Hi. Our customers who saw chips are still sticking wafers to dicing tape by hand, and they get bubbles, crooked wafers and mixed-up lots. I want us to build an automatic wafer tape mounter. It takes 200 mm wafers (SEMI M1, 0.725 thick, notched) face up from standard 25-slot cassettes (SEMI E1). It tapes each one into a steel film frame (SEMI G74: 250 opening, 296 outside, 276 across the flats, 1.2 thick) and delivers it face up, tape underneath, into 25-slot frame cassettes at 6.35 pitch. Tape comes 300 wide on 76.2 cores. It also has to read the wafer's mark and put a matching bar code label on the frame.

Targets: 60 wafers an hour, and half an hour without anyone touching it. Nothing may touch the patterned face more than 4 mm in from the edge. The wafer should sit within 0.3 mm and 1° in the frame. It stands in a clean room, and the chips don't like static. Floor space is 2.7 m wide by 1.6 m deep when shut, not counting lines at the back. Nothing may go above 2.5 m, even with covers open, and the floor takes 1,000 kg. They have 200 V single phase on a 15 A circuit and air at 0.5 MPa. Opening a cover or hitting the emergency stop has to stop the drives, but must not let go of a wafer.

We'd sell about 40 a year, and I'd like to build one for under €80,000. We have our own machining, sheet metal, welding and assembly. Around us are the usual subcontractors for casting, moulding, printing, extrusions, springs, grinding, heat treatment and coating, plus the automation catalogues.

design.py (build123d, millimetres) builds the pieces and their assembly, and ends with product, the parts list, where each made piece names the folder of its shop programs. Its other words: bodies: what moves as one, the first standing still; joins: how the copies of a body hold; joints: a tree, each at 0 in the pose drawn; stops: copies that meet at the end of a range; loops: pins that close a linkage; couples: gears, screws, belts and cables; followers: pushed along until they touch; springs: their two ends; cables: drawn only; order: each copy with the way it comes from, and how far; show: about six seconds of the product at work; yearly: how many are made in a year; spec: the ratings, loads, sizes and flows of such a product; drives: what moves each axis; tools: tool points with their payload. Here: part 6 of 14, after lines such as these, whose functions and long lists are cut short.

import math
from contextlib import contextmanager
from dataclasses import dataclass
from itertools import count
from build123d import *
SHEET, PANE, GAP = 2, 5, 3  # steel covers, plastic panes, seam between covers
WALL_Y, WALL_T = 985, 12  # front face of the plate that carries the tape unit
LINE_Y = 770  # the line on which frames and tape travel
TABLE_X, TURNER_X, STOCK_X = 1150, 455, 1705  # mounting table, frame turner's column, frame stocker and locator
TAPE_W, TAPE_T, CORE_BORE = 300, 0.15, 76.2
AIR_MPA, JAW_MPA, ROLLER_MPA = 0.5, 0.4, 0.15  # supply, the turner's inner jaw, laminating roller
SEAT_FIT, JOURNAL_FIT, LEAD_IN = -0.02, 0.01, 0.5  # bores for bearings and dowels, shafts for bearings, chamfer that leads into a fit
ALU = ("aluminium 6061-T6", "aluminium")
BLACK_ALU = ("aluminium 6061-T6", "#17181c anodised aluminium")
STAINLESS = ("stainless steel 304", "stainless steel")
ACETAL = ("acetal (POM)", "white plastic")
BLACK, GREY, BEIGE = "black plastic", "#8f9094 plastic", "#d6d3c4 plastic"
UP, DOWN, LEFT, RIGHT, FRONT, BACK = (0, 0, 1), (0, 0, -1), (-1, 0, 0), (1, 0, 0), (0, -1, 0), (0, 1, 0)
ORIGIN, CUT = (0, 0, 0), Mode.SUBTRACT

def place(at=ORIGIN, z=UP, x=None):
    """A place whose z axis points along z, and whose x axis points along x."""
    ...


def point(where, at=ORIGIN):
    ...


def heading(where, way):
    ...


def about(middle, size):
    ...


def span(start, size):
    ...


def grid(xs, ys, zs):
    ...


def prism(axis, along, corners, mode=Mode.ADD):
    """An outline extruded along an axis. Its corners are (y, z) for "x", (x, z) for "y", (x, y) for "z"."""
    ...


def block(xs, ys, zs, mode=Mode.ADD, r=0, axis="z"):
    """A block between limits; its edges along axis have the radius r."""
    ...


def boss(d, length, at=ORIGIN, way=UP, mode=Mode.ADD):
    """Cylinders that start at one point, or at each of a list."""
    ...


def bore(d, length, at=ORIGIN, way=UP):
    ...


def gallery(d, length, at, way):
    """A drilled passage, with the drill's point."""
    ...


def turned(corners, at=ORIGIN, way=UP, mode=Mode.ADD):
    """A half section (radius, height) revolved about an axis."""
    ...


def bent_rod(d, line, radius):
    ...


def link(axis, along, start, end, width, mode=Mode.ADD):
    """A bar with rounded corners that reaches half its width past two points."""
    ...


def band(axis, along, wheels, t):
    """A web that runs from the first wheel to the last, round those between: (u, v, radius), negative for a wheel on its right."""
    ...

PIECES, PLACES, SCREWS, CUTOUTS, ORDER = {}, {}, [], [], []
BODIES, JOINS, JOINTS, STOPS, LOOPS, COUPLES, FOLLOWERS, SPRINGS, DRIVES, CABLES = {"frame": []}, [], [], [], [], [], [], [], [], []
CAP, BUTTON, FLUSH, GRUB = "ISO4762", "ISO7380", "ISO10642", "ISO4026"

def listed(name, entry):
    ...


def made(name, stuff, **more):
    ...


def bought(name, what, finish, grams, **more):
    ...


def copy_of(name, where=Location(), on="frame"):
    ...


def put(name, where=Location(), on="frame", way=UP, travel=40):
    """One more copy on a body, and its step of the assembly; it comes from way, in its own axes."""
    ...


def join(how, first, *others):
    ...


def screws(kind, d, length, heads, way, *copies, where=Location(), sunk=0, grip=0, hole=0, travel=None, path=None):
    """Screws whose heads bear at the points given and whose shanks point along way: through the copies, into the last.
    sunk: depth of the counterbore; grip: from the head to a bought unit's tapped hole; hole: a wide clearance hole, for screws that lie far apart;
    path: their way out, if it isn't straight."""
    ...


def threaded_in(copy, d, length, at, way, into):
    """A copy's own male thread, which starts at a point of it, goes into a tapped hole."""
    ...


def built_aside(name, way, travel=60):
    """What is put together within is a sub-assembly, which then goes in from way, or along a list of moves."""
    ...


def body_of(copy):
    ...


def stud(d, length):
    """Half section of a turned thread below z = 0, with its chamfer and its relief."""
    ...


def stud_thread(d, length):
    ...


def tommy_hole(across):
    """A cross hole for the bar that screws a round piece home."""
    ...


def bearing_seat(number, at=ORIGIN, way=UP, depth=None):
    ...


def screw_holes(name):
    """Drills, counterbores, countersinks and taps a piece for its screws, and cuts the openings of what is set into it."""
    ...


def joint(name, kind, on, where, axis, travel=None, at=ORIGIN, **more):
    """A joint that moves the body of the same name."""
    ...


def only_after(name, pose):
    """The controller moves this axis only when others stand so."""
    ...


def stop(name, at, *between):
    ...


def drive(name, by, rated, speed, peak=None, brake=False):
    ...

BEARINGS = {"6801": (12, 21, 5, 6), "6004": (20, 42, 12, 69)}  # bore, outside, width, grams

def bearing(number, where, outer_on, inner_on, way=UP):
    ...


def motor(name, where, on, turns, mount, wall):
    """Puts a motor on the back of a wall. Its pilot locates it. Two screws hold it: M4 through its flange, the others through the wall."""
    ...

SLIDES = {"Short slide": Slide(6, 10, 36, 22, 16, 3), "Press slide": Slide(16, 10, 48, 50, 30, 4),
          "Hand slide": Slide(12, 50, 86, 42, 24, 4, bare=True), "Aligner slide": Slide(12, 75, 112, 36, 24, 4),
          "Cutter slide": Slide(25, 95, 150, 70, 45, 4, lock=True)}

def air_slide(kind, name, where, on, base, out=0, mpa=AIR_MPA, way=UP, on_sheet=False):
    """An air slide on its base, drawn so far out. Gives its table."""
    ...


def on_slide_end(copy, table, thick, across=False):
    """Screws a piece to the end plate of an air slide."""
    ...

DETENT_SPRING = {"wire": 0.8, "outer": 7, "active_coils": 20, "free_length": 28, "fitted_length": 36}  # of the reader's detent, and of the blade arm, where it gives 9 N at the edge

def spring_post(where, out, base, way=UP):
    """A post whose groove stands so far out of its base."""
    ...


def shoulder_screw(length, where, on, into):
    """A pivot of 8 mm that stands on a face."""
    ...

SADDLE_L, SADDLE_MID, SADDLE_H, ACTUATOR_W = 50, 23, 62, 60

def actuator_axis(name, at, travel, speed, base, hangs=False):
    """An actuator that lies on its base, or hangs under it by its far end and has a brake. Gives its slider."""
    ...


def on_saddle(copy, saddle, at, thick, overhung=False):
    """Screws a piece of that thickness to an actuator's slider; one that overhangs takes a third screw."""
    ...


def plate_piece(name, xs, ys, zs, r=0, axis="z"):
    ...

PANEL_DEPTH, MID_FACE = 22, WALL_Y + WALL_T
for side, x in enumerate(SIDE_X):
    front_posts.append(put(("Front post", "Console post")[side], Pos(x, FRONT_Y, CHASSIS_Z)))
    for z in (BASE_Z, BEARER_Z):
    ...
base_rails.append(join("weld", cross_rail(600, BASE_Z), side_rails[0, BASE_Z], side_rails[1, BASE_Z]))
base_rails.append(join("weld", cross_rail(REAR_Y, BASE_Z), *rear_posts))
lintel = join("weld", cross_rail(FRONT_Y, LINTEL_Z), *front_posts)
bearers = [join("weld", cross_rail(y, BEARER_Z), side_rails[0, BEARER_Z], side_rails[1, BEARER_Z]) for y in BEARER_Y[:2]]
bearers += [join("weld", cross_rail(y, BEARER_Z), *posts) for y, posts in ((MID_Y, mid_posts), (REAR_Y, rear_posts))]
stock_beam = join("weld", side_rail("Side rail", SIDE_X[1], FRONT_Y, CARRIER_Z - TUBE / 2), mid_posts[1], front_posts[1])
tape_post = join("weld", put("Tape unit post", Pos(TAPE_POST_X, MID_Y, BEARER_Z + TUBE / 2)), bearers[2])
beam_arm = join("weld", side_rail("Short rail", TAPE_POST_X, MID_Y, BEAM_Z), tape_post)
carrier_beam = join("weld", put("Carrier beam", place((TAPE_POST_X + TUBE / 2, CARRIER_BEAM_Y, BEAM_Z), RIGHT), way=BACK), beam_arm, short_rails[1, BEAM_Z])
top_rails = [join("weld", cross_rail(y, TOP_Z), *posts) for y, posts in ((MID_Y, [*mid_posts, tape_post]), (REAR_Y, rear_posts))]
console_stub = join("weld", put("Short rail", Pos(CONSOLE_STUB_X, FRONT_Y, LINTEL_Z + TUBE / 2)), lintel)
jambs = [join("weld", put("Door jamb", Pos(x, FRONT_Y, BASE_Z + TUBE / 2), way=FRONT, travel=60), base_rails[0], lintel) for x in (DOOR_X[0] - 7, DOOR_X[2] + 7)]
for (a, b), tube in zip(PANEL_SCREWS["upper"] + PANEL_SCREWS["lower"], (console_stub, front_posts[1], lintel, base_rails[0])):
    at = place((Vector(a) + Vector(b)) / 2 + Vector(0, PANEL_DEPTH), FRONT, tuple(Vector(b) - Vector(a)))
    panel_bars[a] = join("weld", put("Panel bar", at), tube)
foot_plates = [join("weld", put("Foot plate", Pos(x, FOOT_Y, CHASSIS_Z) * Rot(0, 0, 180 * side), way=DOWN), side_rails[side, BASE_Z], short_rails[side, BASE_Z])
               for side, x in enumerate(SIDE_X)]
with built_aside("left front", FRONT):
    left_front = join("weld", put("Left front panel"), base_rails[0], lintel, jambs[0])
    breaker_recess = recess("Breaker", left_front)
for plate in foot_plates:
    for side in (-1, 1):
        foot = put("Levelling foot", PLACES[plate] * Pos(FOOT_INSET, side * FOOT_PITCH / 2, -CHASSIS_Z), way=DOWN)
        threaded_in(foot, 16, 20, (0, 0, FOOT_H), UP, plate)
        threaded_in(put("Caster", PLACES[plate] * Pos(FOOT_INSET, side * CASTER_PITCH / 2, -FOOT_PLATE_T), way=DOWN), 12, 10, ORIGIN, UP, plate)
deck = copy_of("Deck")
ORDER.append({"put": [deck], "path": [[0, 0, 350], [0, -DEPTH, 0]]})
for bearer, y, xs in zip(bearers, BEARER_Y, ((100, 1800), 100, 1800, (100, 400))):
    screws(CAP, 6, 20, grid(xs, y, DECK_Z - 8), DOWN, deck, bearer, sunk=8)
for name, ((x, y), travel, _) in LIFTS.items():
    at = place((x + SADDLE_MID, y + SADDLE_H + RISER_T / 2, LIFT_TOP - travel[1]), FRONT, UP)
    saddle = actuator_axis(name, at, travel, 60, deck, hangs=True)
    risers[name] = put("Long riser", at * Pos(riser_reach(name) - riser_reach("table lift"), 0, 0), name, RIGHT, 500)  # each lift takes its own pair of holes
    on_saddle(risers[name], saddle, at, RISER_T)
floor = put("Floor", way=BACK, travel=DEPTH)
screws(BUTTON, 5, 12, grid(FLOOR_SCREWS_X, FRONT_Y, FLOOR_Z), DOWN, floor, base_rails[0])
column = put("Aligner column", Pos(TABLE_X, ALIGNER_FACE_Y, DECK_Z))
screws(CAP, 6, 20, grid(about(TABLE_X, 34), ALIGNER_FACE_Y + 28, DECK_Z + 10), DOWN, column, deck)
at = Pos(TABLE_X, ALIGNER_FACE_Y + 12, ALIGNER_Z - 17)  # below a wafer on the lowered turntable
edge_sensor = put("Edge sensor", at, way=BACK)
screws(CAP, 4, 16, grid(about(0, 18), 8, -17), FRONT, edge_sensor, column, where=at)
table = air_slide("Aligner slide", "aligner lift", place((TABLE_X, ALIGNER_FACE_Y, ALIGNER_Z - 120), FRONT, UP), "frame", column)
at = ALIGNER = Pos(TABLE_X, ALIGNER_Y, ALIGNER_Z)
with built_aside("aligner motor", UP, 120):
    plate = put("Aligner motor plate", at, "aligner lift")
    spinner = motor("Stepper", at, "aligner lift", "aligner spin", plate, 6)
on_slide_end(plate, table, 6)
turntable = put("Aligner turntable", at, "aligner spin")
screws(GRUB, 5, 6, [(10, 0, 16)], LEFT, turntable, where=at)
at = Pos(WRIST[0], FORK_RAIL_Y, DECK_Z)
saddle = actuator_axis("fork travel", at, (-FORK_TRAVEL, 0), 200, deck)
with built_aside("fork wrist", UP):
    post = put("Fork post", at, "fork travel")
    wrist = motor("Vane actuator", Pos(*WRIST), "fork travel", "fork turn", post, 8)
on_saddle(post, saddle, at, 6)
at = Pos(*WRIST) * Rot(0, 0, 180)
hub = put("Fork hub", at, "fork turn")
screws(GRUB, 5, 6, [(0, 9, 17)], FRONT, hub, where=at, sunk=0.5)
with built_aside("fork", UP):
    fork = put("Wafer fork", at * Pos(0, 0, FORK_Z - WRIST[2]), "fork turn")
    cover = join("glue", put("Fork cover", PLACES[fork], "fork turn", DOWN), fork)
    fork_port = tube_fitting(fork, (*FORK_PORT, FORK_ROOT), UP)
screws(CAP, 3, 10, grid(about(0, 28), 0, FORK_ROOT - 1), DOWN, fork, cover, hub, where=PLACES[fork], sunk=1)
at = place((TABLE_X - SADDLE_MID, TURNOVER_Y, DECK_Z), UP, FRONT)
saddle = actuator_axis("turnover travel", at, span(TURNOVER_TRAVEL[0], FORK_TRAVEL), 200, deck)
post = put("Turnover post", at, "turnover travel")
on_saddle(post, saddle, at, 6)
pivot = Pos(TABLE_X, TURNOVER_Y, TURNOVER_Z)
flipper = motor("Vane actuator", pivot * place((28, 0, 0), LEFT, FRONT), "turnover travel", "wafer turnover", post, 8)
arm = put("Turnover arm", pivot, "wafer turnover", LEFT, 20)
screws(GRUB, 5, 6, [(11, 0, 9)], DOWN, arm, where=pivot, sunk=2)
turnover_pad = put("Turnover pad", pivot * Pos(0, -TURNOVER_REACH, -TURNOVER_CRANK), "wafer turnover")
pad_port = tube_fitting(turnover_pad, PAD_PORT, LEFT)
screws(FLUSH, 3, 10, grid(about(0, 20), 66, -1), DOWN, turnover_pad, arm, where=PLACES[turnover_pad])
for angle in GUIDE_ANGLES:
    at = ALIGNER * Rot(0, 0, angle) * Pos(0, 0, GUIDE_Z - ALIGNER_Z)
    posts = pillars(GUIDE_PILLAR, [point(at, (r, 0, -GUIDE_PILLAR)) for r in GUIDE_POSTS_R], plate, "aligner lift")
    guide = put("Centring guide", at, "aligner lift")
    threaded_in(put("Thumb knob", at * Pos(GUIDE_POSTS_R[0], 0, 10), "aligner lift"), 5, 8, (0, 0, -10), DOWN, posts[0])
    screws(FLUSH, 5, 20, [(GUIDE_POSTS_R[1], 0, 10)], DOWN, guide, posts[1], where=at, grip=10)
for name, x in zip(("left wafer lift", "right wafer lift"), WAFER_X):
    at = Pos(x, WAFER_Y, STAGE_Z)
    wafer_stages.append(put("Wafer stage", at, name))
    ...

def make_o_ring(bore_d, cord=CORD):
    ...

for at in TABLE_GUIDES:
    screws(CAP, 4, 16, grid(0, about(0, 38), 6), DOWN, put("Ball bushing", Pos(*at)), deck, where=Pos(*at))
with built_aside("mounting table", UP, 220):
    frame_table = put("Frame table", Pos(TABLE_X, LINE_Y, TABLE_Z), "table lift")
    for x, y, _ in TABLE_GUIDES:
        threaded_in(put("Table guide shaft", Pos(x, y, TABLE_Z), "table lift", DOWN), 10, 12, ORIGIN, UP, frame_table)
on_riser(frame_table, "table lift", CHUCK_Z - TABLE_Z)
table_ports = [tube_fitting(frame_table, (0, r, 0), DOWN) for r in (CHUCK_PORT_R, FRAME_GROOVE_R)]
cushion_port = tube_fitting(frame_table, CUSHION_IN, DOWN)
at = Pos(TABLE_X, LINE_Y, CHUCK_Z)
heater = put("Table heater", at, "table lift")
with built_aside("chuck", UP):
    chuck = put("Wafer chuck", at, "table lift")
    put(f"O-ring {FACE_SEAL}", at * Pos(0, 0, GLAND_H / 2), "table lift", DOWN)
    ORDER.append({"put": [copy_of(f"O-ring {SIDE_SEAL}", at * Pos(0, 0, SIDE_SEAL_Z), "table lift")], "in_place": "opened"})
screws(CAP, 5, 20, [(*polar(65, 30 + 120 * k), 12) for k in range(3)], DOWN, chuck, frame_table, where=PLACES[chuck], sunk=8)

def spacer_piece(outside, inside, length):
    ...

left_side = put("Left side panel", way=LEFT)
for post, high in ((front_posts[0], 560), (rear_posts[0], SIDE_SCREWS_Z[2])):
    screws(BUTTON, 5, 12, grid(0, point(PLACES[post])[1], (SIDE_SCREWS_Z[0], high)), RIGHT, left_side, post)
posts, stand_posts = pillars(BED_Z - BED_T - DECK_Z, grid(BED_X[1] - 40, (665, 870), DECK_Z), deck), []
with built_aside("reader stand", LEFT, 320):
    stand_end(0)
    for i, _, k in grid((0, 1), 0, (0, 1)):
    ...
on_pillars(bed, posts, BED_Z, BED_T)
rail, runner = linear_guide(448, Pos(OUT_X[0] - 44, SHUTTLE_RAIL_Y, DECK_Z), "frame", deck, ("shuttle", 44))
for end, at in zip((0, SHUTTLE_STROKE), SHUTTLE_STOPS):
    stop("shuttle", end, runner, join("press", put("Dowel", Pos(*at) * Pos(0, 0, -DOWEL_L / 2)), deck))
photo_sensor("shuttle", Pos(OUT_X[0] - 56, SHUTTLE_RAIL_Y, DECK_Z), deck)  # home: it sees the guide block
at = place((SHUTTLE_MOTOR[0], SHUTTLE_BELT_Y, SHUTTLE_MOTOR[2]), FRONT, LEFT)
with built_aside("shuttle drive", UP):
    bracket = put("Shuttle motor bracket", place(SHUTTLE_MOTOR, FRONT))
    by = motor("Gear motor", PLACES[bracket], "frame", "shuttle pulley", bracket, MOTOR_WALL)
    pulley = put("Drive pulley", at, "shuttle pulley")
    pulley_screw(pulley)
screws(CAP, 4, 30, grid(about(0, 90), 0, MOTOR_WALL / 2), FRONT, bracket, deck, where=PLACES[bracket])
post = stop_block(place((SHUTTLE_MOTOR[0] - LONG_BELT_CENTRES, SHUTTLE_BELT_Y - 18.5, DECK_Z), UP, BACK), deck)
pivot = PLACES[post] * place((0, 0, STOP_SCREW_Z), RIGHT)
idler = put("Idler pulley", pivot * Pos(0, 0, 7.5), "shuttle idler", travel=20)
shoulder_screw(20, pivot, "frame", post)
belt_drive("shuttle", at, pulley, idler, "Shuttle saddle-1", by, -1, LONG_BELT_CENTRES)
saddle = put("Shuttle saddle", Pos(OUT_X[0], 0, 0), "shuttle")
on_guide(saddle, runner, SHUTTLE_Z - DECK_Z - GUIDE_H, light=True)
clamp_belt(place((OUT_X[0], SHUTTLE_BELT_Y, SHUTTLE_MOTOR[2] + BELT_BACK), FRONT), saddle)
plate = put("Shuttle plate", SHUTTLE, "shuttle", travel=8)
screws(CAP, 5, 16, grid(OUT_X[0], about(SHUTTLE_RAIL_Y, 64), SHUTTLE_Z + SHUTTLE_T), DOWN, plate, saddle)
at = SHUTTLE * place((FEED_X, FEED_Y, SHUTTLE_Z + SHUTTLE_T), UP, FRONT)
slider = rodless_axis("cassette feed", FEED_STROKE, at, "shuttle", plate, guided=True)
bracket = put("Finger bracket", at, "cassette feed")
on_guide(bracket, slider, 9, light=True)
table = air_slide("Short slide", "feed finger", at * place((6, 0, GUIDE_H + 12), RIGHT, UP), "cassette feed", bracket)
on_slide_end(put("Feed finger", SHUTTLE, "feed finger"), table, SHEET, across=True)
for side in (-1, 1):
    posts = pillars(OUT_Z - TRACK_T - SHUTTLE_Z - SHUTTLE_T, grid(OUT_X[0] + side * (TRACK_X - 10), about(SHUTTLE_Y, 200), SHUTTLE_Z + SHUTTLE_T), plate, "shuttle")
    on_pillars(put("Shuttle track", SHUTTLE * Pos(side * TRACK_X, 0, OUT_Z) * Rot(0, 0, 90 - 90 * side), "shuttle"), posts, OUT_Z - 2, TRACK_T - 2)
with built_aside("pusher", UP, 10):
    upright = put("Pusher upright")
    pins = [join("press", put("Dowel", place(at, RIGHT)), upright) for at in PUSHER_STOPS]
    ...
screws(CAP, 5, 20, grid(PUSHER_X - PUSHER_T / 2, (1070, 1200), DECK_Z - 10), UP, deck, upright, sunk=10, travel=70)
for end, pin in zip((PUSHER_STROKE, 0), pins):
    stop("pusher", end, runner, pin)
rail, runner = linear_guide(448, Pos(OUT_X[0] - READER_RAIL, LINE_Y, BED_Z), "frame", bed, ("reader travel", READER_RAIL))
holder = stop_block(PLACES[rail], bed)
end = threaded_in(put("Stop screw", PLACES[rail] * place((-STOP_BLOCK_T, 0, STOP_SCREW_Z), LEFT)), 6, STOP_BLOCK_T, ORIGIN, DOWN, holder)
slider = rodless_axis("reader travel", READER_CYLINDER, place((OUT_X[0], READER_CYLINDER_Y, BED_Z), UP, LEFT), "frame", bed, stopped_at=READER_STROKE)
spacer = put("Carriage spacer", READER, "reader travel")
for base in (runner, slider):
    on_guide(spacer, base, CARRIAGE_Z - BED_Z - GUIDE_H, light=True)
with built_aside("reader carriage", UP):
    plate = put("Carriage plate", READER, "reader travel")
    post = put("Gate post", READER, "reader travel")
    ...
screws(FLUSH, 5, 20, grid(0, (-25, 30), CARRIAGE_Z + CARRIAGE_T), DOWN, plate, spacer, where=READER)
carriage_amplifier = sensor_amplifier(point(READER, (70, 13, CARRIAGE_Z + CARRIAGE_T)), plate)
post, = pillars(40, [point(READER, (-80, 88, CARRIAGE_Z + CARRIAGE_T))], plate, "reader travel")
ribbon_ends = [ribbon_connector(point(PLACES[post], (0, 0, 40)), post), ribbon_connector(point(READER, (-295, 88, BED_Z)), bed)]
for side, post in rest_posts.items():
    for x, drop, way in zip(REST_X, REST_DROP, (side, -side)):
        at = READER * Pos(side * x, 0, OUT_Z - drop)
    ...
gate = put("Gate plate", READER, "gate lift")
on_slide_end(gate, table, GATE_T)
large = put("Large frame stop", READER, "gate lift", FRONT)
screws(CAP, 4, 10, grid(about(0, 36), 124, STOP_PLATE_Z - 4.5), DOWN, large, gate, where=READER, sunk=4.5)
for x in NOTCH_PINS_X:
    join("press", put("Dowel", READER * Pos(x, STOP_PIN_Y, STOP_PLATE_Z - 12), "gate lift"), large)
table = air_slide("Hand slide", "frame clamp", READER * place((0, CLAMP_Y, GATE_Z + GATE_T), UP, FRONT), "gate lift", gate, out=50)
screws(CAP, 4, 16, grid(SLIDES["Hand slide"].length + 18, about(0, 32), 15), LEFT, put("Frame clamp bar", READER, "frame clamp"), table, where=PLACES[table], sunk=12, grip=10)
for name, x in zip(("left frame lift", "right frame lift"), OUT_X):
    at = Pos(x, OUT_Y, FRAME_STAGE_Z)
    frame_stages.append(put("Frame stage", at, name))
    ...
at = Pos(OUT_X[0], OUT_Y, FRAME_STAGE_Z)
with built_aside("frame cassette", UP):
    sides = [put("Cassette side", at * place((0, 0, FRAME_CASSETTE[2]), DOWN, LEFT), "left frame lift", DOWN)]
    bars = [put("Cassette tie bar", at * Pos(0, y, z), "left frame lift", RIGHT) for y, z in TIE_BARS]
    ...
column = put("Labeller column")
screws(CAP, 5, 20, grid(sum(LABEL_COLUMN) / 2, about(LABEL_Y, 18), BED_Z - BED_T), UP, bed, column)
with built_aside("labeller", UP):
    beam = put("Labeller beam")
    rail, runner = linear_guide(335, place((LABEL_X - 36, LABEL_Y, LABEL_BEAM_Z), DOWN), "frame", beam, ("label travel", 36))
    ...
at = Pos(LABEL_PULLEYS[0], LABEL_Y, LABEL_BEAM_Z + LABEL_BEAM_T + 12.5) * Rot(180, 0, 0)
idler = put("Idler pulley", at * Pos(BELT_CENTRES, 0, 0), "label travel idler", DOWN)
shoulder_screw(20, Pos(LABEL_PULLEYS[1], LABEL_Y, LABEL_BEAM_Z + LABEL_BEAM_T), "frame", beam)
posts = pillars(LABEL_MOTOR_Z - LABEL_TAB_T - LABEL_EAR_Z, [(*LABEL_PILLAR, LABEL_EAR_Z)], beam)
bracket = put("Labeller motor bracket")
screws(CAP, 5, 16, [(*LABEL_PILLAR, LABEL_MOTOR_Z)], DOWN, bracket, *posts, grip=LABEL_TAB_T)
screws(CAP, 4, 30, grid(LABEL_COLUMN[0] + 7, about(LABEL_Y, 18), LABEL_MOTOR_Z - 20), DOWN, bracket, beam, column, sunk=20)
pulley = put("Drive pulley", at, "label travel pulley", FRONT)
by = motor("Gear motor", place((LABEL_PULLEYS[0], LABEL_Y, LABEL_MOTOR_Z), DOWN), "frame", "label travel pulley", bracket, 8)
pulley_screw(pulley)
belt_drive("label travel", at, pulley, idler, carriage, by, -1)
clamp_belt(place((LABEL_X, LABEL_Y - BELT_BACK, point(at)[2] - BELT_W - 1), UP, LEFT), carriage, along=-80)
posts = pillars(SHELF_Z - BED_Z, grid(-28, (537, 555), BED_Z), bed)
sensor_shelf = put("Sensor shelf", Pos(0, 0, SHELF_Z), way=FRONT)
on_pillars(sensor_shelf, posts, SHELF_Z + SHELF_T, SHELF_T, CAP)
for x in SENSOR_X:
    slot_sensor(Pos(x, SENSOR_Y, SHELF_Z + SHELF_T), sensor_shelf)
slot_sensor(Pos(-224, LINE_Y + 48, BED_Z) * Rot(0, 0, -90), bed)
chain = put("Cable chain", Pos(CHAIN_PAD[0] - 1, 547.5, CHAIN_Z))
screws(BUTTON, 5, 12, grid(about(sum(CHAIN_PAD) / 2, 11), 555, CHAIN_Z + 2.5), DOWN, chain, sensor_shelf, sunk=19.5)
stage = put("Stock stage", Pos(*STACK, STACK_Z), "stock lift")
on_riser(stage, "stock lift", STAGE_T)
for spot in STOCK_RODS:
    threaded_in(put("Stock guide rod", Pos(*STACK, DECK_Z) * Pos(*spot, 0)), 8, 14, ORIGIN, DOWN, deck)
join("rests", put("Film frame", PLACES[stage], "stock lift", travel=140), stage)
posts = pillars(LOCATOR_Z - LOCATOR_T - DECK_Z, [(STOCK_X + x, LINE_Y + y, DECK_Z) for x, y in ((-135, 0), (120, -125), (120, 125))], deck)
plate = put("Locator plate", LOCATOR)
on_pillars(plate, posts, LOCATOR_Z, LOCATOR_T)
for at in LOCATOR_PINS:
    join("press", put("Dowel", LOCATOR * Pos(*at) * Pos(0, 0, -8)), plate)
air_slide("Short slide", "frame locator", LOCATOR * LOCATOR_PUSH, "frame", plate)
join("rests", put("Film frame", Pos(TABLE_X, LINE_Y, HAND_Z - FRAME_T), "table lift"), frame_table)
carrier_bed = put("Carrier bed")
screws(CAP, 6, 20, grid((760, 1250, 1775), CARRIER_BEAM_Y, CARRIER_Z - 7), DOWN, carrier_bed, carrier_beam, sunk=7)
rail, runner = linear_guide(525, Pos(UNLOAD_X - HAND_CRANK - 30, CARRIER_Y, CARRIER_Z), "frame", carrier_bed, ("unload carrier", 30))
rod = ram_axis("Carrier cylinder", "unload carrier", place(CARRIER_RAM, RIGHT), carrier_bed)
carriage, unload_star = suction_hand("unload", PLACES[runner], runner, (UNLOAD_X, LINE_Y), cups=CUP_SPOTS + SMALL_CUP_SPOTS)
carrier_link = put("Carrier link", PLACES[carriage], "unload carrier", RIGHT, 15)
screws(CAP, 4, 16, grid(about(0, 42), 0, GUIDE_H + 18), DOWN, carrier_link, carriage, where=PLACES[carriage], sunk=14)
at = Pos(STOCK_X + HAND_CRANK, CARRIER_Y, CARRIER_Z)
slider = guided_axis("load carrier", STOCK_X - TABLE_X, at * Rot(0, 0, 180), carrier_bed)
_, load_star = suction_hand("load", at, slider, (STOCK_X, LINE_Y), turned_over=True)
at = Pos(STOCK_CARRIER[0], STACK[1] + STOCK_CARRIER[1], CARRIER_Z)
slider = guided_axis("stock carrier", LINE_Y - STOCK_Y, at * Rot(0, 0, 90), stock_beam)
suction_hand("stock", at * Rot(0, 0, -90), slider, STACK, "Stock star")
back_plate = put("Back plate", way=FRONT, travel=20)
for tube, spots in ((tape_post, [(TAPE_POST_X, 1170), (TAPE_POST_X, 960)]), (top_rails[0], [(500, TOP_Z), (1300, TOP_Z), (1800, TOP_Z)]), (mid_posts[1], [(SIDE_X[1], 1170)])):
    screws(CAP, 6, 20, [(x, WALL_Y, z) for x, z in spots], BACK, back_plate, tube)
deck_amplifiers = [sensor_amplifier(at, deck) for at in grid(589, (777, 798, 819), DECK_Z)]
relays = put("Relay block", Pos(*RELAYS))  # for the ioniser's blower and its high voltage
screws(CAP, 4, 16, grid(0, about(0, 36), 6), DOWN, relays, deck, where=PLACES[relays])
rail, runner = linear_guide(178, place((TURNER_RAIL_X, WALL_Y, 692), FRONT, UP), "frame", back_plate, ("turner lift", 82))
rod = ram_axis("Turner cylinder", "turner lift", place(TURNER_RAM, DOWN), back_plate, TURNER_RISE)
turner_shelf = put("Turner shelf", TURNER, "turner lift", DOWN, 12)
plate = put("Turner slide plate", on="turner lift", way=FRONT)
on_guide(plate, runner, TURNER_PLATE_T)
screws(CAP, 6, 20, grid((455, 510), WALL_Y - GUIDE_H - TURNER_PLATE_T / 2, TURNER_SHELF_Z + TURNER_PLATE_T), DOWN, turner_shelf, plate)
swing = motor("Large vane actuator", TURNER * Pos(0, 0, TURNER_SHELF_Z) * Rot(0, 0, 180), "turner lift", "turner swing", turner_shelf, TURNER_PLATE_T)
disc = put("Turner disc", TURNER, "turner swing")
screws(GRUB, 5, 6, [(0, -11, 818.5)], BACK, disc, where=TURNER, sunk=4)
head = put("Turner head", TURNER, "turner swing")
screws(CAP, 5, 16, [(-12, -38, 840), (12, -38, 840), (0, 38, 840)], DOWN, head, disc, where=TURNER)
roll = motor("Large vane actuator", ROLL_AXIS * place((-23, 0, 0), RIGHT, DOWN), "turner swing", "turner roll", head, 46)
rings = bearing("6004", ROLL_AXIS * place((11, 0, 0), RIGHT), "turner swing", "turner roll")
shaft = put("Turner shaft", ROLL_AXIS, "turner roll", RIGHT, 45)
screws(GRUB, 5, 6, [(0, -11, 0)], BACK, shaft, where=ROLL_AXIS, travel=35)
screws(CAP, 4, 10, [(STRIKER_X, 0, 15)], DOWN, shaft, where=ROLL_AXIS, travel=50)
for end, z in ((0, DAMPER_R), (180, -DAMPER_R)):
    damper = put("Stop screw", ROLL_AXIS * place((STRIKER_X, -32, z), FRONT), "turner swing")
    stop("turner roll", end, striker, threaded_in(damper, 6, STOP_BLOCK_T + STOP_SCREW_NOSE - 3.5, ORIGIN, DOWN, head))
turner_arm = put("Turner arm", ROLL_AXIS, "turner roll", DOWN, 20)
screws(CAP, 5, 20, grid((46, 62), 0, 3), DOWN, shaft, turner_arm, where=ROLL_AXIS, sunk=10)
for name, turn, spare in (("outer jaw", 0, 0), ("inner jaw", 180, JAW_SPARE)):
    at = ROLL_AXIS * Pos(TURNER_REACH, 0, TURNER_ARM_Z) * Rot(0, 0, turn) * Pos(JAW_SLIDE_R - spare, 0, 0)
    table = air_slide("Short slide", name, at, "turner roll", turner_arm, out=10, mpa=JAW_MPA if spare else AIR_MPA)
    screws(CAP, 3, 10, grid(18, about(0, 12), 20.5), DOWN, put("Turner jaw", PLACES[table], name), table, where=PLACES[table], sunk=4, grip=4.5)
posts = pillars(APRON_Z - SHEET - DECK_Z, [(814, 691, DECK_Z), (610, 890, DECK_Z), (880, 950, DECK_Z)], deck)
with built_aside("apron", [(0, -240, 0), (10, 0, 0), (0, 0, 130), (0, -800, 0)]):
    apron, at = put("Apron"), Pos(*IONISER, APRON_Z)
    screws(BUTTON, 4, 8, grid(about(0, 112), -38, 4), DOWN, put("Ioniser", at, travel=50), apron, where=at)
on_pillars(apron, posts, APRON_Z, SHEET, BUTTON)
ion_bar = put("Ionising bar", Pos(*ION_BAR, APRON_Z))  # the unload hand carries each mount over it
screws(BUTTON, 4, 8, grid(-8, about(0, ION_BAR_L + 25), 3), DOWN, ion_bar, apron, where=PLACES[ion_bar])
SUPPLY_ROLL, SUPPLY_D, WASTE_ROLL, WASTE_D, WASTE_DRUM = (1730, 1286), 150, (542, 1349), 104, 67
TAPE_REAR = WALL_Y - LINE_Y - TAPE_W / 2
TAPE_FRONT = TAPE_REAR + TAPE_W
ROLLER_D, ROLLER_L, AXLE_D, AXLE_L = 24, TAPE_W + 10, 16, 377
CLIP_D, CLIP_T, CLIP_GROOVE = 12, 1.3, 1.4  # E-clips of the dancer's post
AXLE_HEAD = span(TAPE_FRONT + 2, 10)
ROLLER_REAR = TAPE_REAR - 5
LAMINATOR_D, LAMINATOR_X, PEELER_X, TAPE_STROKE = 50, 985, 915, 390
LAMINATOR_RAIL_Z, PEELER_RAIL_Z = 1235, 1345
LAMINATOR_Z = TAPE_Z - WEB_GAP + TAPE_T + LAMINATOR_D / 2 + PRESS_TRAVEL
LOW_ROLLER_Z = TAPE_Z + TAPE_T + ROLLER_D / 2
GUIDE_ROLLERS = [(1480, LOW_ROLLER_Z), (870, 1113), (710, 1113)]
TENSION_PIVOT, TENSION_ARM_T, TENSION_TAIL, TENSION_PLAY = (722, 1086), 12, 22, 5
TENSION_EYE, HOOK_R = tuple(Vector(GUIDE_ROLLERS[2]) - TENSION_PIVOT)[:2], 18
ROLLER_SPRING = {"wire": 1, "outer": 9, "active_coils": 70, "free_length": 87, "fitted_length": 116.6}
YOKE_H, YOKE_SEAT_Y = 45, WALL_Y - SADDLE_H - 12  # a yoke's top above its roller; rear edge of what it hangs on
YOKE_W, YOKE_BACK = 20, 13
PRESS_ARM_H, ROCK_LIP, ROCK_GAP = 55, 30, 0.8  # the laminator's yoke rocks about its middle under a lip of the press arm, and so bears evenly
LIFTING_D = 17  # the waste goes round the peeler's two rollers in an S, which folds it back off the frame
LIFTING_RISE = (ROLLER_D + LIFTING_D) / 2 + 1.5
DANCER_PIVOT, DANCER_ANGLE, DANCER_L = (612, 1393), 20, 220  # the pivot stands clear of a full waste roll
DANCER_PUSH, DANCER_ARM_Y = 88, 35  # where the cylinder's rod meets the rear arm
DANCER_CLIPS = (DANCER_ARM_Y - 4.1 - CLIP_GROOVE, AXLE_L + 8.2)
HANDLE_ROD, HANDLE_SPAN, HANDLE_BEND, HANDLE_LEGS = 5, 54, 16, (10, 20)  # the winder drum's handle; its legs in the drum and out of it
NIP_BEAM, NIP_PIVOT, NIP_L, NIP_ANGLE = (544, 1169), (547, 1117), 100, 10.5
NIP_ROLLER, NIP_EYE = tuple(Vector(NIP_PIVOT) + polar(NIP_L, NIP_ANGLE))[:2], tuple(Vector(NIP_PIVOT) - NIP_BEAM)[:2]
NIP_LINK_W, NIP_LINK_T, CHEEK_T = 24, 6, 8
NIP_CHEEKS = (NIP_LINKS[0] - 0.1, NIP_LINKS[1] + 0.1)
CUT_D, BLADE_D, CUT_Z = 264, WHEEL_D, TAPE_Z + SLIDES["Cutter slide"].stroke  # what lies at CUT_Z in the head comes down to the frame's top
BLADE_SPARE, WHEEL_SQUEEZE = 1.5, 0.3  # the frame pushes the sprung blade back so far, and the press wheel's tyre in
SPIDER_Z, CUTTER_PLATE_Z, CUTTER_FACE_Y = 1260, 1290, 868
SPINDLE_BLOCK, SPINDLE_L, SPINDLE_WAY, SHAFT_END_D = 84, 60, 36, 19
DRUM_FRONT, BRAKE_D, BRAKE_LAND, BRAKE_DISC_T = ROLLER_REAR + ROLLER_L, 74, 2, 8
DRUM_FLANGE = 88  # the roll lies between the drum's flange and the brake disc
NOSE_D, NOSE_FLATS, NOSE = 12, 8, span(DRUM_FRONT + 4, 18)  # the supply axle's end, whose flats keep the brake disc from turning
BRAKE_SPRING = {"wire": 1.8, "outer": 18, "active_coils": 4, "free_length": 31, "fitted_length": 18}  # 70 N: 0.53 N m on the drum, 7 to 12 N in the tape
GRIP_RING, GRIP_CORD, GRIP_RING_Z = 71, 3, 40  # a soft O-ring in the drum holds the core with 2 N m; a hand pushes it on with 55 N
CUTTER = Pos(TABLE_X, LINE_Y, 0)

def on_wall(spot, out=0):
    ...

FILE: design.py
@made("Roller yoke", BLACK_ALU)
def make_roller_yoke():
    inner, outer, under = ROLLER_L / 2 + 1, ROLLER_L / 2 + 11, YOKE_H - YOKE_BACK
    with BuildPart() as p:
        prism("x", about(0, YOKE_W), [(-outer, -10), (-inner, -10), (-inner, under, 3), (inner, under, 3), (inner, -10), (outer, -10), (outer, YOKE_H), (-outer, YOKE_H)])
        screw_holes("Roller yoke")
    return p.part


@made("Lifting roller", ("PTFE", "white plastic"))
def make_lifting_roller():
    return spacer_piece(LIFTING_D, 14.2, ROLLER_L + 1)


@made("Press arm", BLACK_ALU)
def make_press_arm():
    beside = span(YOKE_W / 2 + 0.1, 19.8)
    with BuildPart() as p:
        block(beside, (-ROCK_LIP, YOKE_SEAT_Y - LINE_Y), (YOKE_H - YOKE_BACK - 4, PRESS_ARM_H))
        block((-YOKE_W / 2, beside[1]), about(0, 2 * ROCK_LIP), (YOKE_H + ROCK_GAP, PRESS_ARM_H))
        bore(8.05, 20, (YOKE_W / 2, 0, YOKE_H - YOKE_BACK / 2), RIGHT)
        screw_holes("Press arm")
    return p.part


@made("Laminator plate", BLACK_ALU)
def make_laminator_plate():
    with BuildPart() as p:
        block((-58, 28), (-12, 64), span(SADDLE_H, 12), r=3)
        screw_holes("Laminator plate")
    return p.part


@made("Peeler hanger", BLACK_ALU)
def make_peeler_hanger():
    low = PEELER_RAIL_Z - LOW_ROLLER_Z - YOKE_H
    with BuildPart() as p:
        prism("x", about(0, 48), [(-12, SADDLE_H), (low, SADDLE_H), (low, SADDLE_H + 38), (low - 14, SADDLE_H + 38), (low - 14, SADDLE_H + 10, 4), (-12, SADDLE_H + 10)])
        screw_holes("Peeler hanger")
    return p.part


@made("Spindle housing", BLACK_ALU)
def make_spindle_housing():
    with BuildPart() as p:
        block(about(0, SPINDLE_BLOCK), about(0, 62), (0, SPINDLE_L), r=4)
        bearing_seat("6004", depth=SPINDLE_L)  # bored through in one; plate and motor keep the outer rings
        bearing_seat("6004", (0, 0, SPINDLE_L), DOWN)
        bore(8, 31, (0, 0, 38), FRONT)  # for the key of the set screw
        screw_holes("Spindle housing")
    return p.part


def spindle_shaft(name, reach):
    r, top = (BEARINGS["6004"][0] + JOURNAL_FIT) / 2, SPINDLE_L - 2
    with BuildPart() as p:
        turned([(0, -reach), (SHAFT_END_D / 2 - 1, -reach), (SHAFT_END_D / 2, 1 - reach), (SHAFT_END_D / 2, -3), (r, -1), (r, top - LEAD_IN), (r - LEAD_IN, top), (4, top), (4, top - 30), (0, top - 30)])
        screw_holes(name)
    return p.part


@made("Winder shaft", STAINLESS)
def make_winder_shaft():
    return spindle_shaft("Winder shaft", 150)


@made("Cutter shaft", STAINLESS)
def make_cutter_shaft():
    return spindle_shaft("Cutter shaft", CUTTER_PLATE_Z + 12 - SPIDER_Z - 10)


@made("Winder drum", ACETAL)
def make_winder_drum():
    end = TAPE_FRONT + 18
    with BuildPart() as p:
        turned([(0, 10), (21, 10), (21, 40), (WASTE_DRUM / 2, 40), (WASTE_DRUM / 2, end, 2), (21, end), (21, end - 22), (0, end - 22)])
        bore(SHAFT_END_D + 0.05, 130, (0, 0, 10))
        for at in grid(about(0, HANDLE_SPAN), 0, end):  # press fit of the handle
            gallery(HANDLE_ROD - 0.08, HANDLE_LEGS[0] + 2, at, DOWN)
        screw_holes("Winder drum")
    return p.part


@made("Drum handle", STAINLESS)
def make_drum_handle():
    (left, right), (low, high) = about(0, HANDLE_SPAN), HANDLE_LEGS
    with BuildPart() as p:
        bent_rod(HANDLE_ROD, [(left, 0, -low), (left, 0, high), (right, 0, high), (right, 0, -low)], HANDLE_BEND)
    return p.part


@made("Supply axle", STAINLESS, threads=stud_thread(12, WALL_T + 4))
def make_supply_axle():
    seat, width = (BEARINGS["6004"][0] + JOURNAL_FIT) / 2, BEARINGS["6004"][2]
    rear, front = ROLLER_REAR + width, DRUM_FRONT - width
    with BuildPart() as p:
        turned([*stud(12, WALL_T + 4), (9.75, 0), (9.75, ROLLER_REAR - 2), (seat, ROLLER_REAR - 1), (seat, rear), (12.5, rear), (12.5, front), (seat, front), (seat, NOSE[0] - 1),
                (seat - 1, NOSE[0]), (NOSE_D / 2, NOSE[0]), (NOSE_D / 2, NOSE[1]), (0, NOSE[1])])
        for side in (-1, 1):
            block(span(side * NOSE_FLATS / 2, side * 4), about(0, NOSE_D), NOSE, CUT)
        tommy_hole(26)
        screw_holes("Supply axle")
    return p.part


@made("Supply drum", ACETAL)
def make_supply_drum():
    r = (CORE_BORE - 0.6) / 2  # the tape's core slides on as far as the flange
    with BuildPart() as p:
        turned([(17.5, 0), (DRUM_FLANGE / 2, 0), (DRUM_FLANGE / 2, TAPE_REAR - ROLLER_REAR), (r, TAPE_REAR - ROLLER_REAR), (r, ROLLER_L - 4), (r - 1, ROLLER_L), (17.5, ROLLER_L)])
        low, high = about(GRIP_RING_Z, GRIP_CORD + 1)
        turned([(GRIP_RING / 2, low), (r, low), (r, high), (GRIP_RING / 2, high)], mode=CUT)
        bearing_seat("6004")
        bearing_seat("6004", (0, 0, ROLLER_L), DOWN)
    return p.part


listed(f"O-ring {GRIP_RING}", {"bought": f"ORING {GRIP_RING}x{GRIP_CORD}", "material": "silicone"})(lambda: make_o_ring(GRIP_RING, GRIP_CORD))


@made("Brake disc", ALU)
def make_brake_disc():
    with BuildPart() as p:
        turned([(0, 0), (DRUM_FLANGE / 2, 0), (DRUM_FLANGE / 2, BRAKE_DISC_T - 2), (DRUM_FLANGE / 2 - 2, BRAKE_DISC_T), (0, BRAKE_DISC_T)])
        boss(BRAKE_D, BRAKE_LAND, ORIGIN, DOWN)  # a ring that runs dry on the acetal drum
        bore(46, BRAKE_LAND, ORIGIN, DOWN)
        bore(20.2, BRAKE_DISC_T / 2)
        block(about(0, NOSE_FLATS + 0.2), about(0, 14), (0, BRAKE_DISC_T), CUT, r=2.2)
    return p.part


@made("Brake spring", ("stainless steel 304", "stainless steel"))
def make_brake_spring():
    return spacer_piece(BRAKE_SPRING["outer"], BRAKE_SPRING["outer"] - 2 * BRAKE_SPRING["wire"], BRAKE_SPRING["fitted_length"])


bought("Tape roll", "roll of blue dicing tape 300 wide on a 3 inch core", "#16307a plastic", 5000, material="PVC", prop=True)(lambda: spacer_piece(SUPPLY_D, CORE_BORE, TAPE_W))
bought("Waste roll", "wound-up waste of dicing tape", "#16307a plastic", 1200, material="PVC", prop=True)(lambda: spacer_piece(WASTE_D, WASTE_DRUM, TAPE_W + 10))


@bought("Tape web", "blue dicing tape 300 x 0.15", "#2f62b5 clear", 85, material="PVC", prop=True, flexible=True)
def make_tape_web():
    r = ROLLER_D / 2
    wheels = [(*SUPPLY_ROLL, SUPPLY_D / 2), (*GUIDE_ROLLERS[0], -r), (PEELER_X, LOW_ROLLER_Z, -r), (PEELER_X, LOW_ROLLER_Z + LIFTING_RISE, LIFTING_D / 2),
              (*GUIDE_ROLLERS[1], r), (*GUIDE_ROLLERS[2], r), (*NIP_ROLLER, -r), (*WASTE_ROLL, WASTE_D / 2)]
    with BuildPart() as p:
        band("y", about(LINE_Y, TAPE_W), wheels, TAPE_T)
    return p.part


@made("Dancer post", STAINLESS, threads=stud_thread(10, WALL_T))
def make_dancer_post():
    r, length = AXLE_D / 2, DANCER_CLIPS[-1] + 4
    grooves = [corner for z in DANCER_CLIPS for corner in ((r, z), (CLIP_D / 2, z), (CLIP_D / 2, z + CLIP_GROOVE), (r, z + CLIP_GROOVE))]
    with BuildPart() as p:
        turned([*stud(10, WALL_T), (r, 0), *grooves, (r, length - LEAD_IN), (r - LEAD_IN, length), (0, length)])
        tommy_hole(AXLE_D)
        screw_holes("Dancer post")
    return p.part


@made("Dancer arm", BLACK_ALU)
def make_dancer_arm():
    with BuildPart() as p:
        link("z", about(0, 8), (0, 0), (0, -DANCER_L), 30)
        bore(AXLE_D + 0.1, 8, (0, 0, -4))
        bore(7, 8, (0, -DANCER_L / 2, -4))
        screw_holes("Dancer arm")
    return p.part


@made("Dancer bar", BLACK_ALU)
def make_dancer_bar():
    with BuildPart() as p:
        boss(30, AXLE_L - DANCER_ARM_Y - 4)
        screw_holes("Dancer bar")
    return p.part


@made("Nip beam", BLACK_ALU)
def make_nip_beam():
    (inner, end), low = NIP_CHEEKS, NIP_EYE[1] - 12
    with BuildPart() as p:
        prism("x", about(0, 22), [(11, 0), (11, end), (-11, end), (-11, inner, 4.5), (low, inner), (low, inner - CHEEK_T + 1), (-11, inner - CHEEK_T + 1, 4.5), (-11, 0)])
        bore(8.1, CHEEK_T, (*NIP_EYE, inner), DOWN)
        screw_holes("Nip beam")
    return p.part


@made("Nip cheek", BLACK_ALU)
def make_nip_cheek():
    inner, outer = span(NIP_CHEEKS[1], CHEEK_T)
    with BuildPart() as p:
        block((-14, 18), (-86, 12), (inner, outer), r=2)
        bore(8.1, CHEEK_T, (*NIP_EYE, inner))
        bore(14, 1, (*NIP_EYE, outer), DOWN)  # frees the pivot's head
        screw_holes("Nip cheek")
    return p.part


@made("Nip link", ALU)
def make_nip_link():
    with BuildPart() as p:
        link("z", (-NIP_LINK_T, 0), (0, 0), (NIP_L, 0), NIP_LINK_W)
        screw_holes("Nip link")
    return p.part


@made("Nip roller", (ACETAL[0], BLACK))
def make_nip_roller():
    return spacer_piece(ROLLER_D, 14.2, ROLLER_L + 1.6)


@made("Sensor bar", STAINLESS)
def make_sensor_bar():
    return plate_piece("Sensor bar", (-7, 73), about(0, 16), (0, 3), 1)


@bought("Proximity sensor", "flat inductive proximity sensor 8 x 19, 24 V, NPN", BLACK, 3)
def make_proximity_sensor():
    return plate_piece("Proximity sensor", (-4, 15), about(0, 8), (-7, 0), 1)


@made("Cutter bracket", BLACK_ALU)
def make_cutter_bracket():
    face, wall = CUTTER_FACE_Y - LINE_Y, WALL_Y - LINE_Y
    with BuildPart() as p:
        prism("x", about(0, 90), [(face, 1308), (face + 15, 1308), (face + 15, 1420, 11), (wall, 1420), (wall, 1465), (face, 1465)])
        screw_holes("Cutter bracket")
    return p.part


@made("Cutter plate", BLACK_ALU)
def make_cutter_plate():
    with BuildPart() as p:
        block(about(0, 86), (-32, CUTTER_FACE_Y - LINE_Y - 1), span(CUTTER_PLATE_Z, 12), r=4)
        bore(SPINDLE_WAY, 12, (0, 0, CUTTER_PLATE_Z))
        screw_holes("Cutter plate")
    return p.part


@made("Cutter spider", BLACK_ALU)
def make_cutter_spider():
    with BuildPart() as p:
        with BuildSketch(Plane.XY.offset(SPIDER_Z)) as plan:
            Circle(26)
            Rectangle(26, -BLADE_HOLDER_Y[1], align=(Align.CENTER, Align.MAX))
            Rectangle(-HOLDER_Y[1], 26, align=(Align.MIN, Align.CENTER))
            fillet([v for v in plan.vertices() if math.hypot(v.X, v.Y) < 30], 6)
        extrude(amount=10)
        screw_holes("Cutter spider")
    return p.part


HOLDER_Y, BLADE_HOLDER_Y = span(12 - CUT_D / 2, -8), span(12 - CUT_D / 2, 8)
BUSH_D, BLADE_EDGE = 10, [(BLADE_D / 2 - 3, 3.4), (BLADE_D / 2, 4), (BLADE_D / 2 - 3, 4.6)]
BLADE_AXIS = (0, HOLDER_Y[0] + 0.1, CUT_Z - BLADE_SPARE + BLADE_D / 2)
WHEEL_AXIS = (0, HOLDER_Y[0], CUT_Z + TAPE_T - WHEEL_SQUEEZE + BLADE_D / 2)
ARM_X, ARM_Z, ARM_LEVER, ARM_PLAY = 26, BLADE_AXIS[2] + 17, 31, 3  # the blade arm's pivot; from it to its spring post, whose tail has this play in the holder


@made("Blade holder", ALU)
def make_blade_holder():
    top, step, low = SPIDER_Z + 10, SPIDER_Z - 28, ARM_Z - 9
    with BuildPart() as p:
        prism("y", BLADE_HOLDER_Y, [(-28, top), (-28, step), (14, step, 5), (14, low, 3), (37, low, 3), (37, top)])
        block((-28, 9), HOLDER_Y, (step, top))
        block((-28, 37), HOLDER_Y, (top - 18, top))
        fillet([edge for edge in p.edges().filter_by(Axis.Y) if abs(edge.center().X - 9) + abs(edge.center().Z - top + 18) < 0.1], 4)
        bore(4 + ARM_PLAY, 8, (ARM_X + ARM_PLAY / 2, BLADE_HOLDER_Y[0], ARM_Z + ARM_LEVER), BACK)
        screw_holes("Blade holder")
    return p.part


@made("Blade arm", STAINLESS)
def make_blade_arm():
    corners = [(6, ARM_LEVER + 7, 3), (-6, ARM_LEVER + 7, 3), (-6, 6, 5.5), (-36, -14.5, 4), (-28, -26, 4), (9, -5, 6)]
    with BuildPart() as p:
        prism("y", span(BLADE_AXIS[1], 7.85), [(ARM_X + x, ARM_Z + z, r) for x, z, r in corners])
        bore(8.05, 8, (ARM_X, HOLDER_Y[0], ARM_Z), BACK)
        screw_holes("Blade arm")
    return p.part


@made("Press wheel holder", BLACK_ALU)
def make_press_wheel_holder():
    with BuildPart() as p:
        block(about(0, 26), HOLDER_Y, (CUT_Z + 5, SPIDER_Z + 10), r=3, axis="y")
        screw_holes("Press wheel holder")
    return p.part


@made("Disc blade", ("stainless steel 440C", "stainless steel"))
def make_disc_blade():
    with BuildPart() as p:
        turned([(BUSH_D / 2, 0.1), (8, 0.1), (8, BLADE_EDGE[0][1], 0.8), *BLADE_EDGE, (8, BLADE_EDGE[2][1], 0.8), (8, 7.9), (BUSH_D / 2, 7.9)])
    return p.part


@bought("Blade bush", "sintered bronze plain bush 8 x 10 x 8", "bronze", 1.6, material="sintered bronze")
def make_blade_bush():
    with BuildPart() as p:
        boss(BUSH_D + 0.03, 7.9, (0, 0, 0.05))
        bore(8.04, 8)
    return p.part


@made("Blade guard", STAINLESS)
def make_blade_guard():
    with BuildPart() as p:
        prism("y", span(BLADE_HOLDER_Y[1], SHEET), [(-64, 1234, 1), (-45, 1214, 30), (26, 1214, 3), (26, 1246, 3), (-22, 1246, 3), (-22, 1234)])
        screw_holes("Blade guard")
    return p.part


def geared_spindle(name, where, on, plate, shaft_name):
    """A shaft in two bearings, driven by a gear motor; its housing stands on a plate. Gives the shaft."""
    with built_aside(f"{name} spindle", heading(where, UP), 40):
        housing = put("Spindle housing", where, on)
        low = bearing("6004", where, on, name, DOWN)
        high = bearing("6004", where * Pos(0, 0, SPINDLE_L - 14), on, name)
        shaft = put(shaft_name, where, name, DOWN, 70)
        by = motor("Gear motor", where * place((0, 0, SPINDLE_L), DOWN), on, name, housing, 0)
        screws(GRUB, 5, 6, [(0, -10, 38)], BACK, shaft, where=where, travel=30)
    screws(CAP, 6, 20, grid(about(0, SPINDLE_BLOCK - 12), 0, 10), DOWN, housing, plate, where=where, sunk=SPINDLE_L - 10)
    join("press", housing, low[0], high[0])
    join("press", shaft, low[1], high[1])
    joint(name, "hinge", on, where, UP, at=(0, 0, 6))
    drive(name, by, 1.2, 360, 2)
    return shaft

def axle_screws(yoke, axle):
    for z, way in ((-11, UP), (ROLLER_L + 11, DOWN)):
        screws(FLUSH, 5, 20, [(0, 0, z)], way, yoke, axle, where=PLACES[axle])


def yoke_roller(name, x, z, on, yoke, sleeve=False):
    at = on_wall((x, z), ROLLER_REAR)
    with built_aside(name, DOWN, 40):
        core = put("Roller core", at, name)
        if sleeve:
            join("overmould", put("Laminating sleeve", at, name), core)
        rear = bearing("6801", at, name, on, DOWN)
        axle = put("Yoke axle", at, on)
        front = bearing("6801", at * Pos(0, 0, ROLLER_L - 5), name, on)
    axle_screws(yoke, axle)
    join("press", core, rear[0], front[0])
    join("press", axle, rear[1], front[1])
    joint(name, "hinge", on, at, UP, at=(0, 0, 2.5))


at = place((LAMINATOR_X, WALL_Y, LAMINATOR_RAIL_Z), FRONT, LEFT)
saddle = actuator_axis("laminator", at, (-TAPE_STROKE, 0), 100, back_plate)
plate = put("Laminator plate", at, "laminator")
on_saddle(plate, saddle, at, 12, overhung=True)
at, slide = Pos(LAMINATOR_X, LINE_Y, LAMINATOR_Z), SLIDES["Press slide"]
table = air_slide("Press slide", "laminator press", at * place((YOKE_W, YOKE_SEAT_Y - LINE_Y, PRESS_ARM_H + slide.length + 8), FRONT, DOWN), "laminator", plate, mpa=ROLLER_MPA)
arm = put("Press arm", at, "laminator press", DOWN)
screws(CAP, 4, 16, grid(slide.length + 17, 0, (6, slide.height - 5)), LEFT, arm, table, where=PLACES[table], sunk=18, grip=9)
yoke, pivot = put("Roller yoke", at, "roller rock", DOWN), at * place((YOKE_W / 2, 0, YOKE_H - YOKE_BACK / 2), RIGHT)
shoulder_screw(20, pivot, "roller rock", yoke)
rock = about(0, 2 * round(math.degrees(ROCK_GAP / ROCK_LIP), 1))
joint("roller rock", "hinge", "laminator press", pivot, UP, rock, (0, 0, 10), holds_by="load")
for end in rock:
    stop("roller rock", end, yoke, arm)
yoke_roller("laminating roller", LAMINATOR_X, LAMINATOR_Z, "roller rock", yoke, sleeve=True)

at = place((PEELER_X, WALL_Y, PEELER_RAIL_Z), FRONT, LEFT)
saddle = actuator_axis("peeler", at, (-TAPE_STROKE, 0), 100, back_plate)
only_after("peeler", {"laminator": -TAPE_STROKE})
with built_aside("peeler yoke", FRONT):
    hanger = put("Peeler hanger", at, "peeler")
    yoke = put("Roller yoke", Pos(PEELER_X, LINE_Y, LOW_ROLLER_Z), "peeler", DOWN)
    screws(CAP, 5, 16, grid(PEELER_X, (YOKE_SEAT_Y + 5, YOKE_SEAT_Y - 19), LOW_ROLLER_Z + YOKE_H - 7), UP, yoke, hanger, sunk=YOKE_BACK - 7)
on_saddle(hanger, saddle, at, 10, overhung=True)
at = on_wall((PEELER_X, LOW_ROLLER_Z + LIFTING_RISE), ROLLER_REAR)
with built_aside("lifting roller", DOWN, 60):
    axle = put("Yoke axle", at, "peeler")
    put("Lifting roller", at * Pos(0, 0, -0.5), "lifting roller", travel=AXLE_L)
axle_screws(yoke, axle)
joint("lifting roller", "hinge", "peeler", at, UP, at=(0, 0, ROLLER_L / 2))
yoke_roller("peeling roller", PEELER_X, LOW_ROLLER_Z, "peeler", yoke)

bracket = put("Cutter bracket", CUTTER, way=FRONT)
screws(CAP, 6, 20, grid(about(TABLE_X, 60), MID_FACE - 4, 1443), FRONT, back_plate, bracket, sunk=4)
table = air_slide("Cutter slide", "cutter lift", place((TABLE_X, CUTTER_FACE_Y, CUTTER_PLATE_Z + 170), FRONT, DOWN), "frame", bracket)
plate = put("Cutter plate", CUTTER, "cutter lift", DOWN)
on_slide_end(plate, table, 12)
shaft = geared_spindle("cutter", CUTTER * Pos(0, 0, CUTTER_PLATE_Z + 12), "cutter lift", plate, "Cutter shaft")
with built_aside("cutter head", DOWN, 10):
    spider = put("Cutter spider", CUTTER, "cutter")
    at = CUTTER * Rot(0, 0, 90)  # the wheel follows the blade by a quarter turn, and rolls the cut edge down
    holder = put("Press wheel holder", at, "cutter", FRONT)
    screws(CAP, 4, 16, grid(about(0, 15), HOLDER_Y[0], SPIDER_Z + 5), BACK, holder, spider, where=at)
    wheel = put("Press wheel", at * place(WHEEL_AXIS, FRONT), "press wheel")
    shoulder_screw(8, PLACES[wheel], "cutter", holder)
    joint("press wheel", "hinge", "cutter", PLACES[wheel], UP, at=(0, 0, 4))
    holder = put("Blade holder", CUTTER, "cutter", FRONT)
    screws(CAP, 4, 16, grid(about(0, 15), HOLDER_Y[1], SPIDER_Z + 5), BACK, holder, spider, where=CUTTER, sunk=8)
    screws(BUTTON, 4, 8, grid((-6, 16), BLADE_HOLDER_Y[1] + SHEET, 1240), FRONT, put("Blade guard", CUTTER, "cutter", BACK), holder, where=CUTTER)
    arm, pivot = put("Blade arm", CUTTER, "blade arm", FRONT), CUTTER * place((ARM_X, HOLDER_Y[1], ARM_Z), FRONT)
    shoulder_screw(8, pivot, "cutter", holder)
    wheel = put("Disc blade", CUTTER * place(BLADE_AXIS, FRONT), "blade")
    join("press", put("Blade bush", PLACES[wheel], "blade"), wheel)
    shoulder_screw(8, PLACES[wheel], "blade arm", arm)
    hook = CUTTER * place((ARM_X - 2, HOLDER_Y[0] - 5, ARM_Z + ARM_LEVER), LEFT)
    hooks = [point(hook, (0, 0, z)) for z in (0, DETENT_SPRING["fitted_length"])]
    tail = spring_post(place(Vector(hooks[0]) + (2, 0), FRONT), 5.1, arm)
    spring_post(place(Vector(hooks[1]) - (2, 0), FRONT), 5, holder)
    SPRINGS.append({"copy": put("Detent spring", hook, "cutter", LEFT, 12), "from": ["blade arm", hooks[0]], "to": ["cutter", hooks[1]]})
swing = (0, round(math.degrees(ARM_PLAY / ARM_LEVER), 1))
joint("blade arm", "hinge", "cutter", pivot, DOWN, swing, (0, 0, 4), holds_by="load")
for end in swing:
    stop("blade arm", end, tail, holder)
joint("blade", "hinge", "blade arm", PLACES[wheel], UP, at=(0, 0, 4))
screws(CAP, 4, 16, grid(about(0, 10), 0, SPIDER_Z + 4), UP, spider, shaft, where=CUTTER, sunk=4)

at = on_wall(TENSION_PIVOT)
pin = join("press", put("Dowel", at * Pos(TENSION_TAIL, 0, -WALL_T)), back_plate)
tension_arm = put("Tension arm", at, "tension arm")
shoulder_screw(20, at, "frame", back_plate)
swing = (0, round(math.degrees(TENSION_PLAY / TENSION_TAIL)))
joint("tension arm", "hinge", "frame", at, UP, swing, (0, 0, 10), holds_by="load")
for end in swing:
    stop("tension arm", end, tension_arm, pin)
hooks = []
for k, (spot, base, out, turn) in enumerate(zip(GUIDE_ROLLERS, (back_plate, back_plate, tension_arm), (0, 0, TENSION_ARM_T + 0.3), (90, 180, 0))):
    name, at = f"guide roller {k + 1}", on_wall(spot, out) * Rot(0, 0, turn)
    with built_aside(name, FRONT):
        axle = threaded_in(put("Roller axle", at, body_of(base)), 10, WALL_T, ORIGIN, DOWN, base)
        put("Guide roller", at * Pos(0, 0, 0.4), name, DOWN, AXLE_L + 5)
    joint(name, "hinge", body_of(base), at, UP, at=(0, 0, 200))
    if k:
        post = spring_post(at * place((HOOK_R, 0, sum(AXLE_HEAD) / 2), RIGHT), HOOK_R - ROLLER_D / 2, axle)
        hooks.append(Vector(point(PLACES[post])))
way = (hooks[1] - hooks[0]).normalized()
at = place((hooks[0] + hooks[1] - way * ROLLER_SPRING["fitted_length"]) / 2, way, UP)
SPRINGS.append({"copy": copy_of("Roller spring", at), "from": ["frame", point(at)], "to": ["tension arm", point(at, (0, 0, ROLLER_SPRING["fitted_length"]))]})
ORDER.append({"put": [SPRINGS[-1]["copy"]], "from": UP, "travel": 12})

# The nip roller's weight keeps 6 N in the waste tape, less than the supply's brake holds. To feed, the winder lifts it to its upper stop,
# and from that sensor on counts off one frame's length by its encoder; the lower sensor reports a slack or broken web.
at, swung = on_wall(NIP_BEAM), on_wall(NIP_PIVOT) * Rot(0, 0, NIP_ANGLE)
beam = put("Nip beam", at)
screws(CAP, 6, 20, [(0, 0, 4 - WALL_T)], UP, back_plate, beam, where=at, sunk=4)
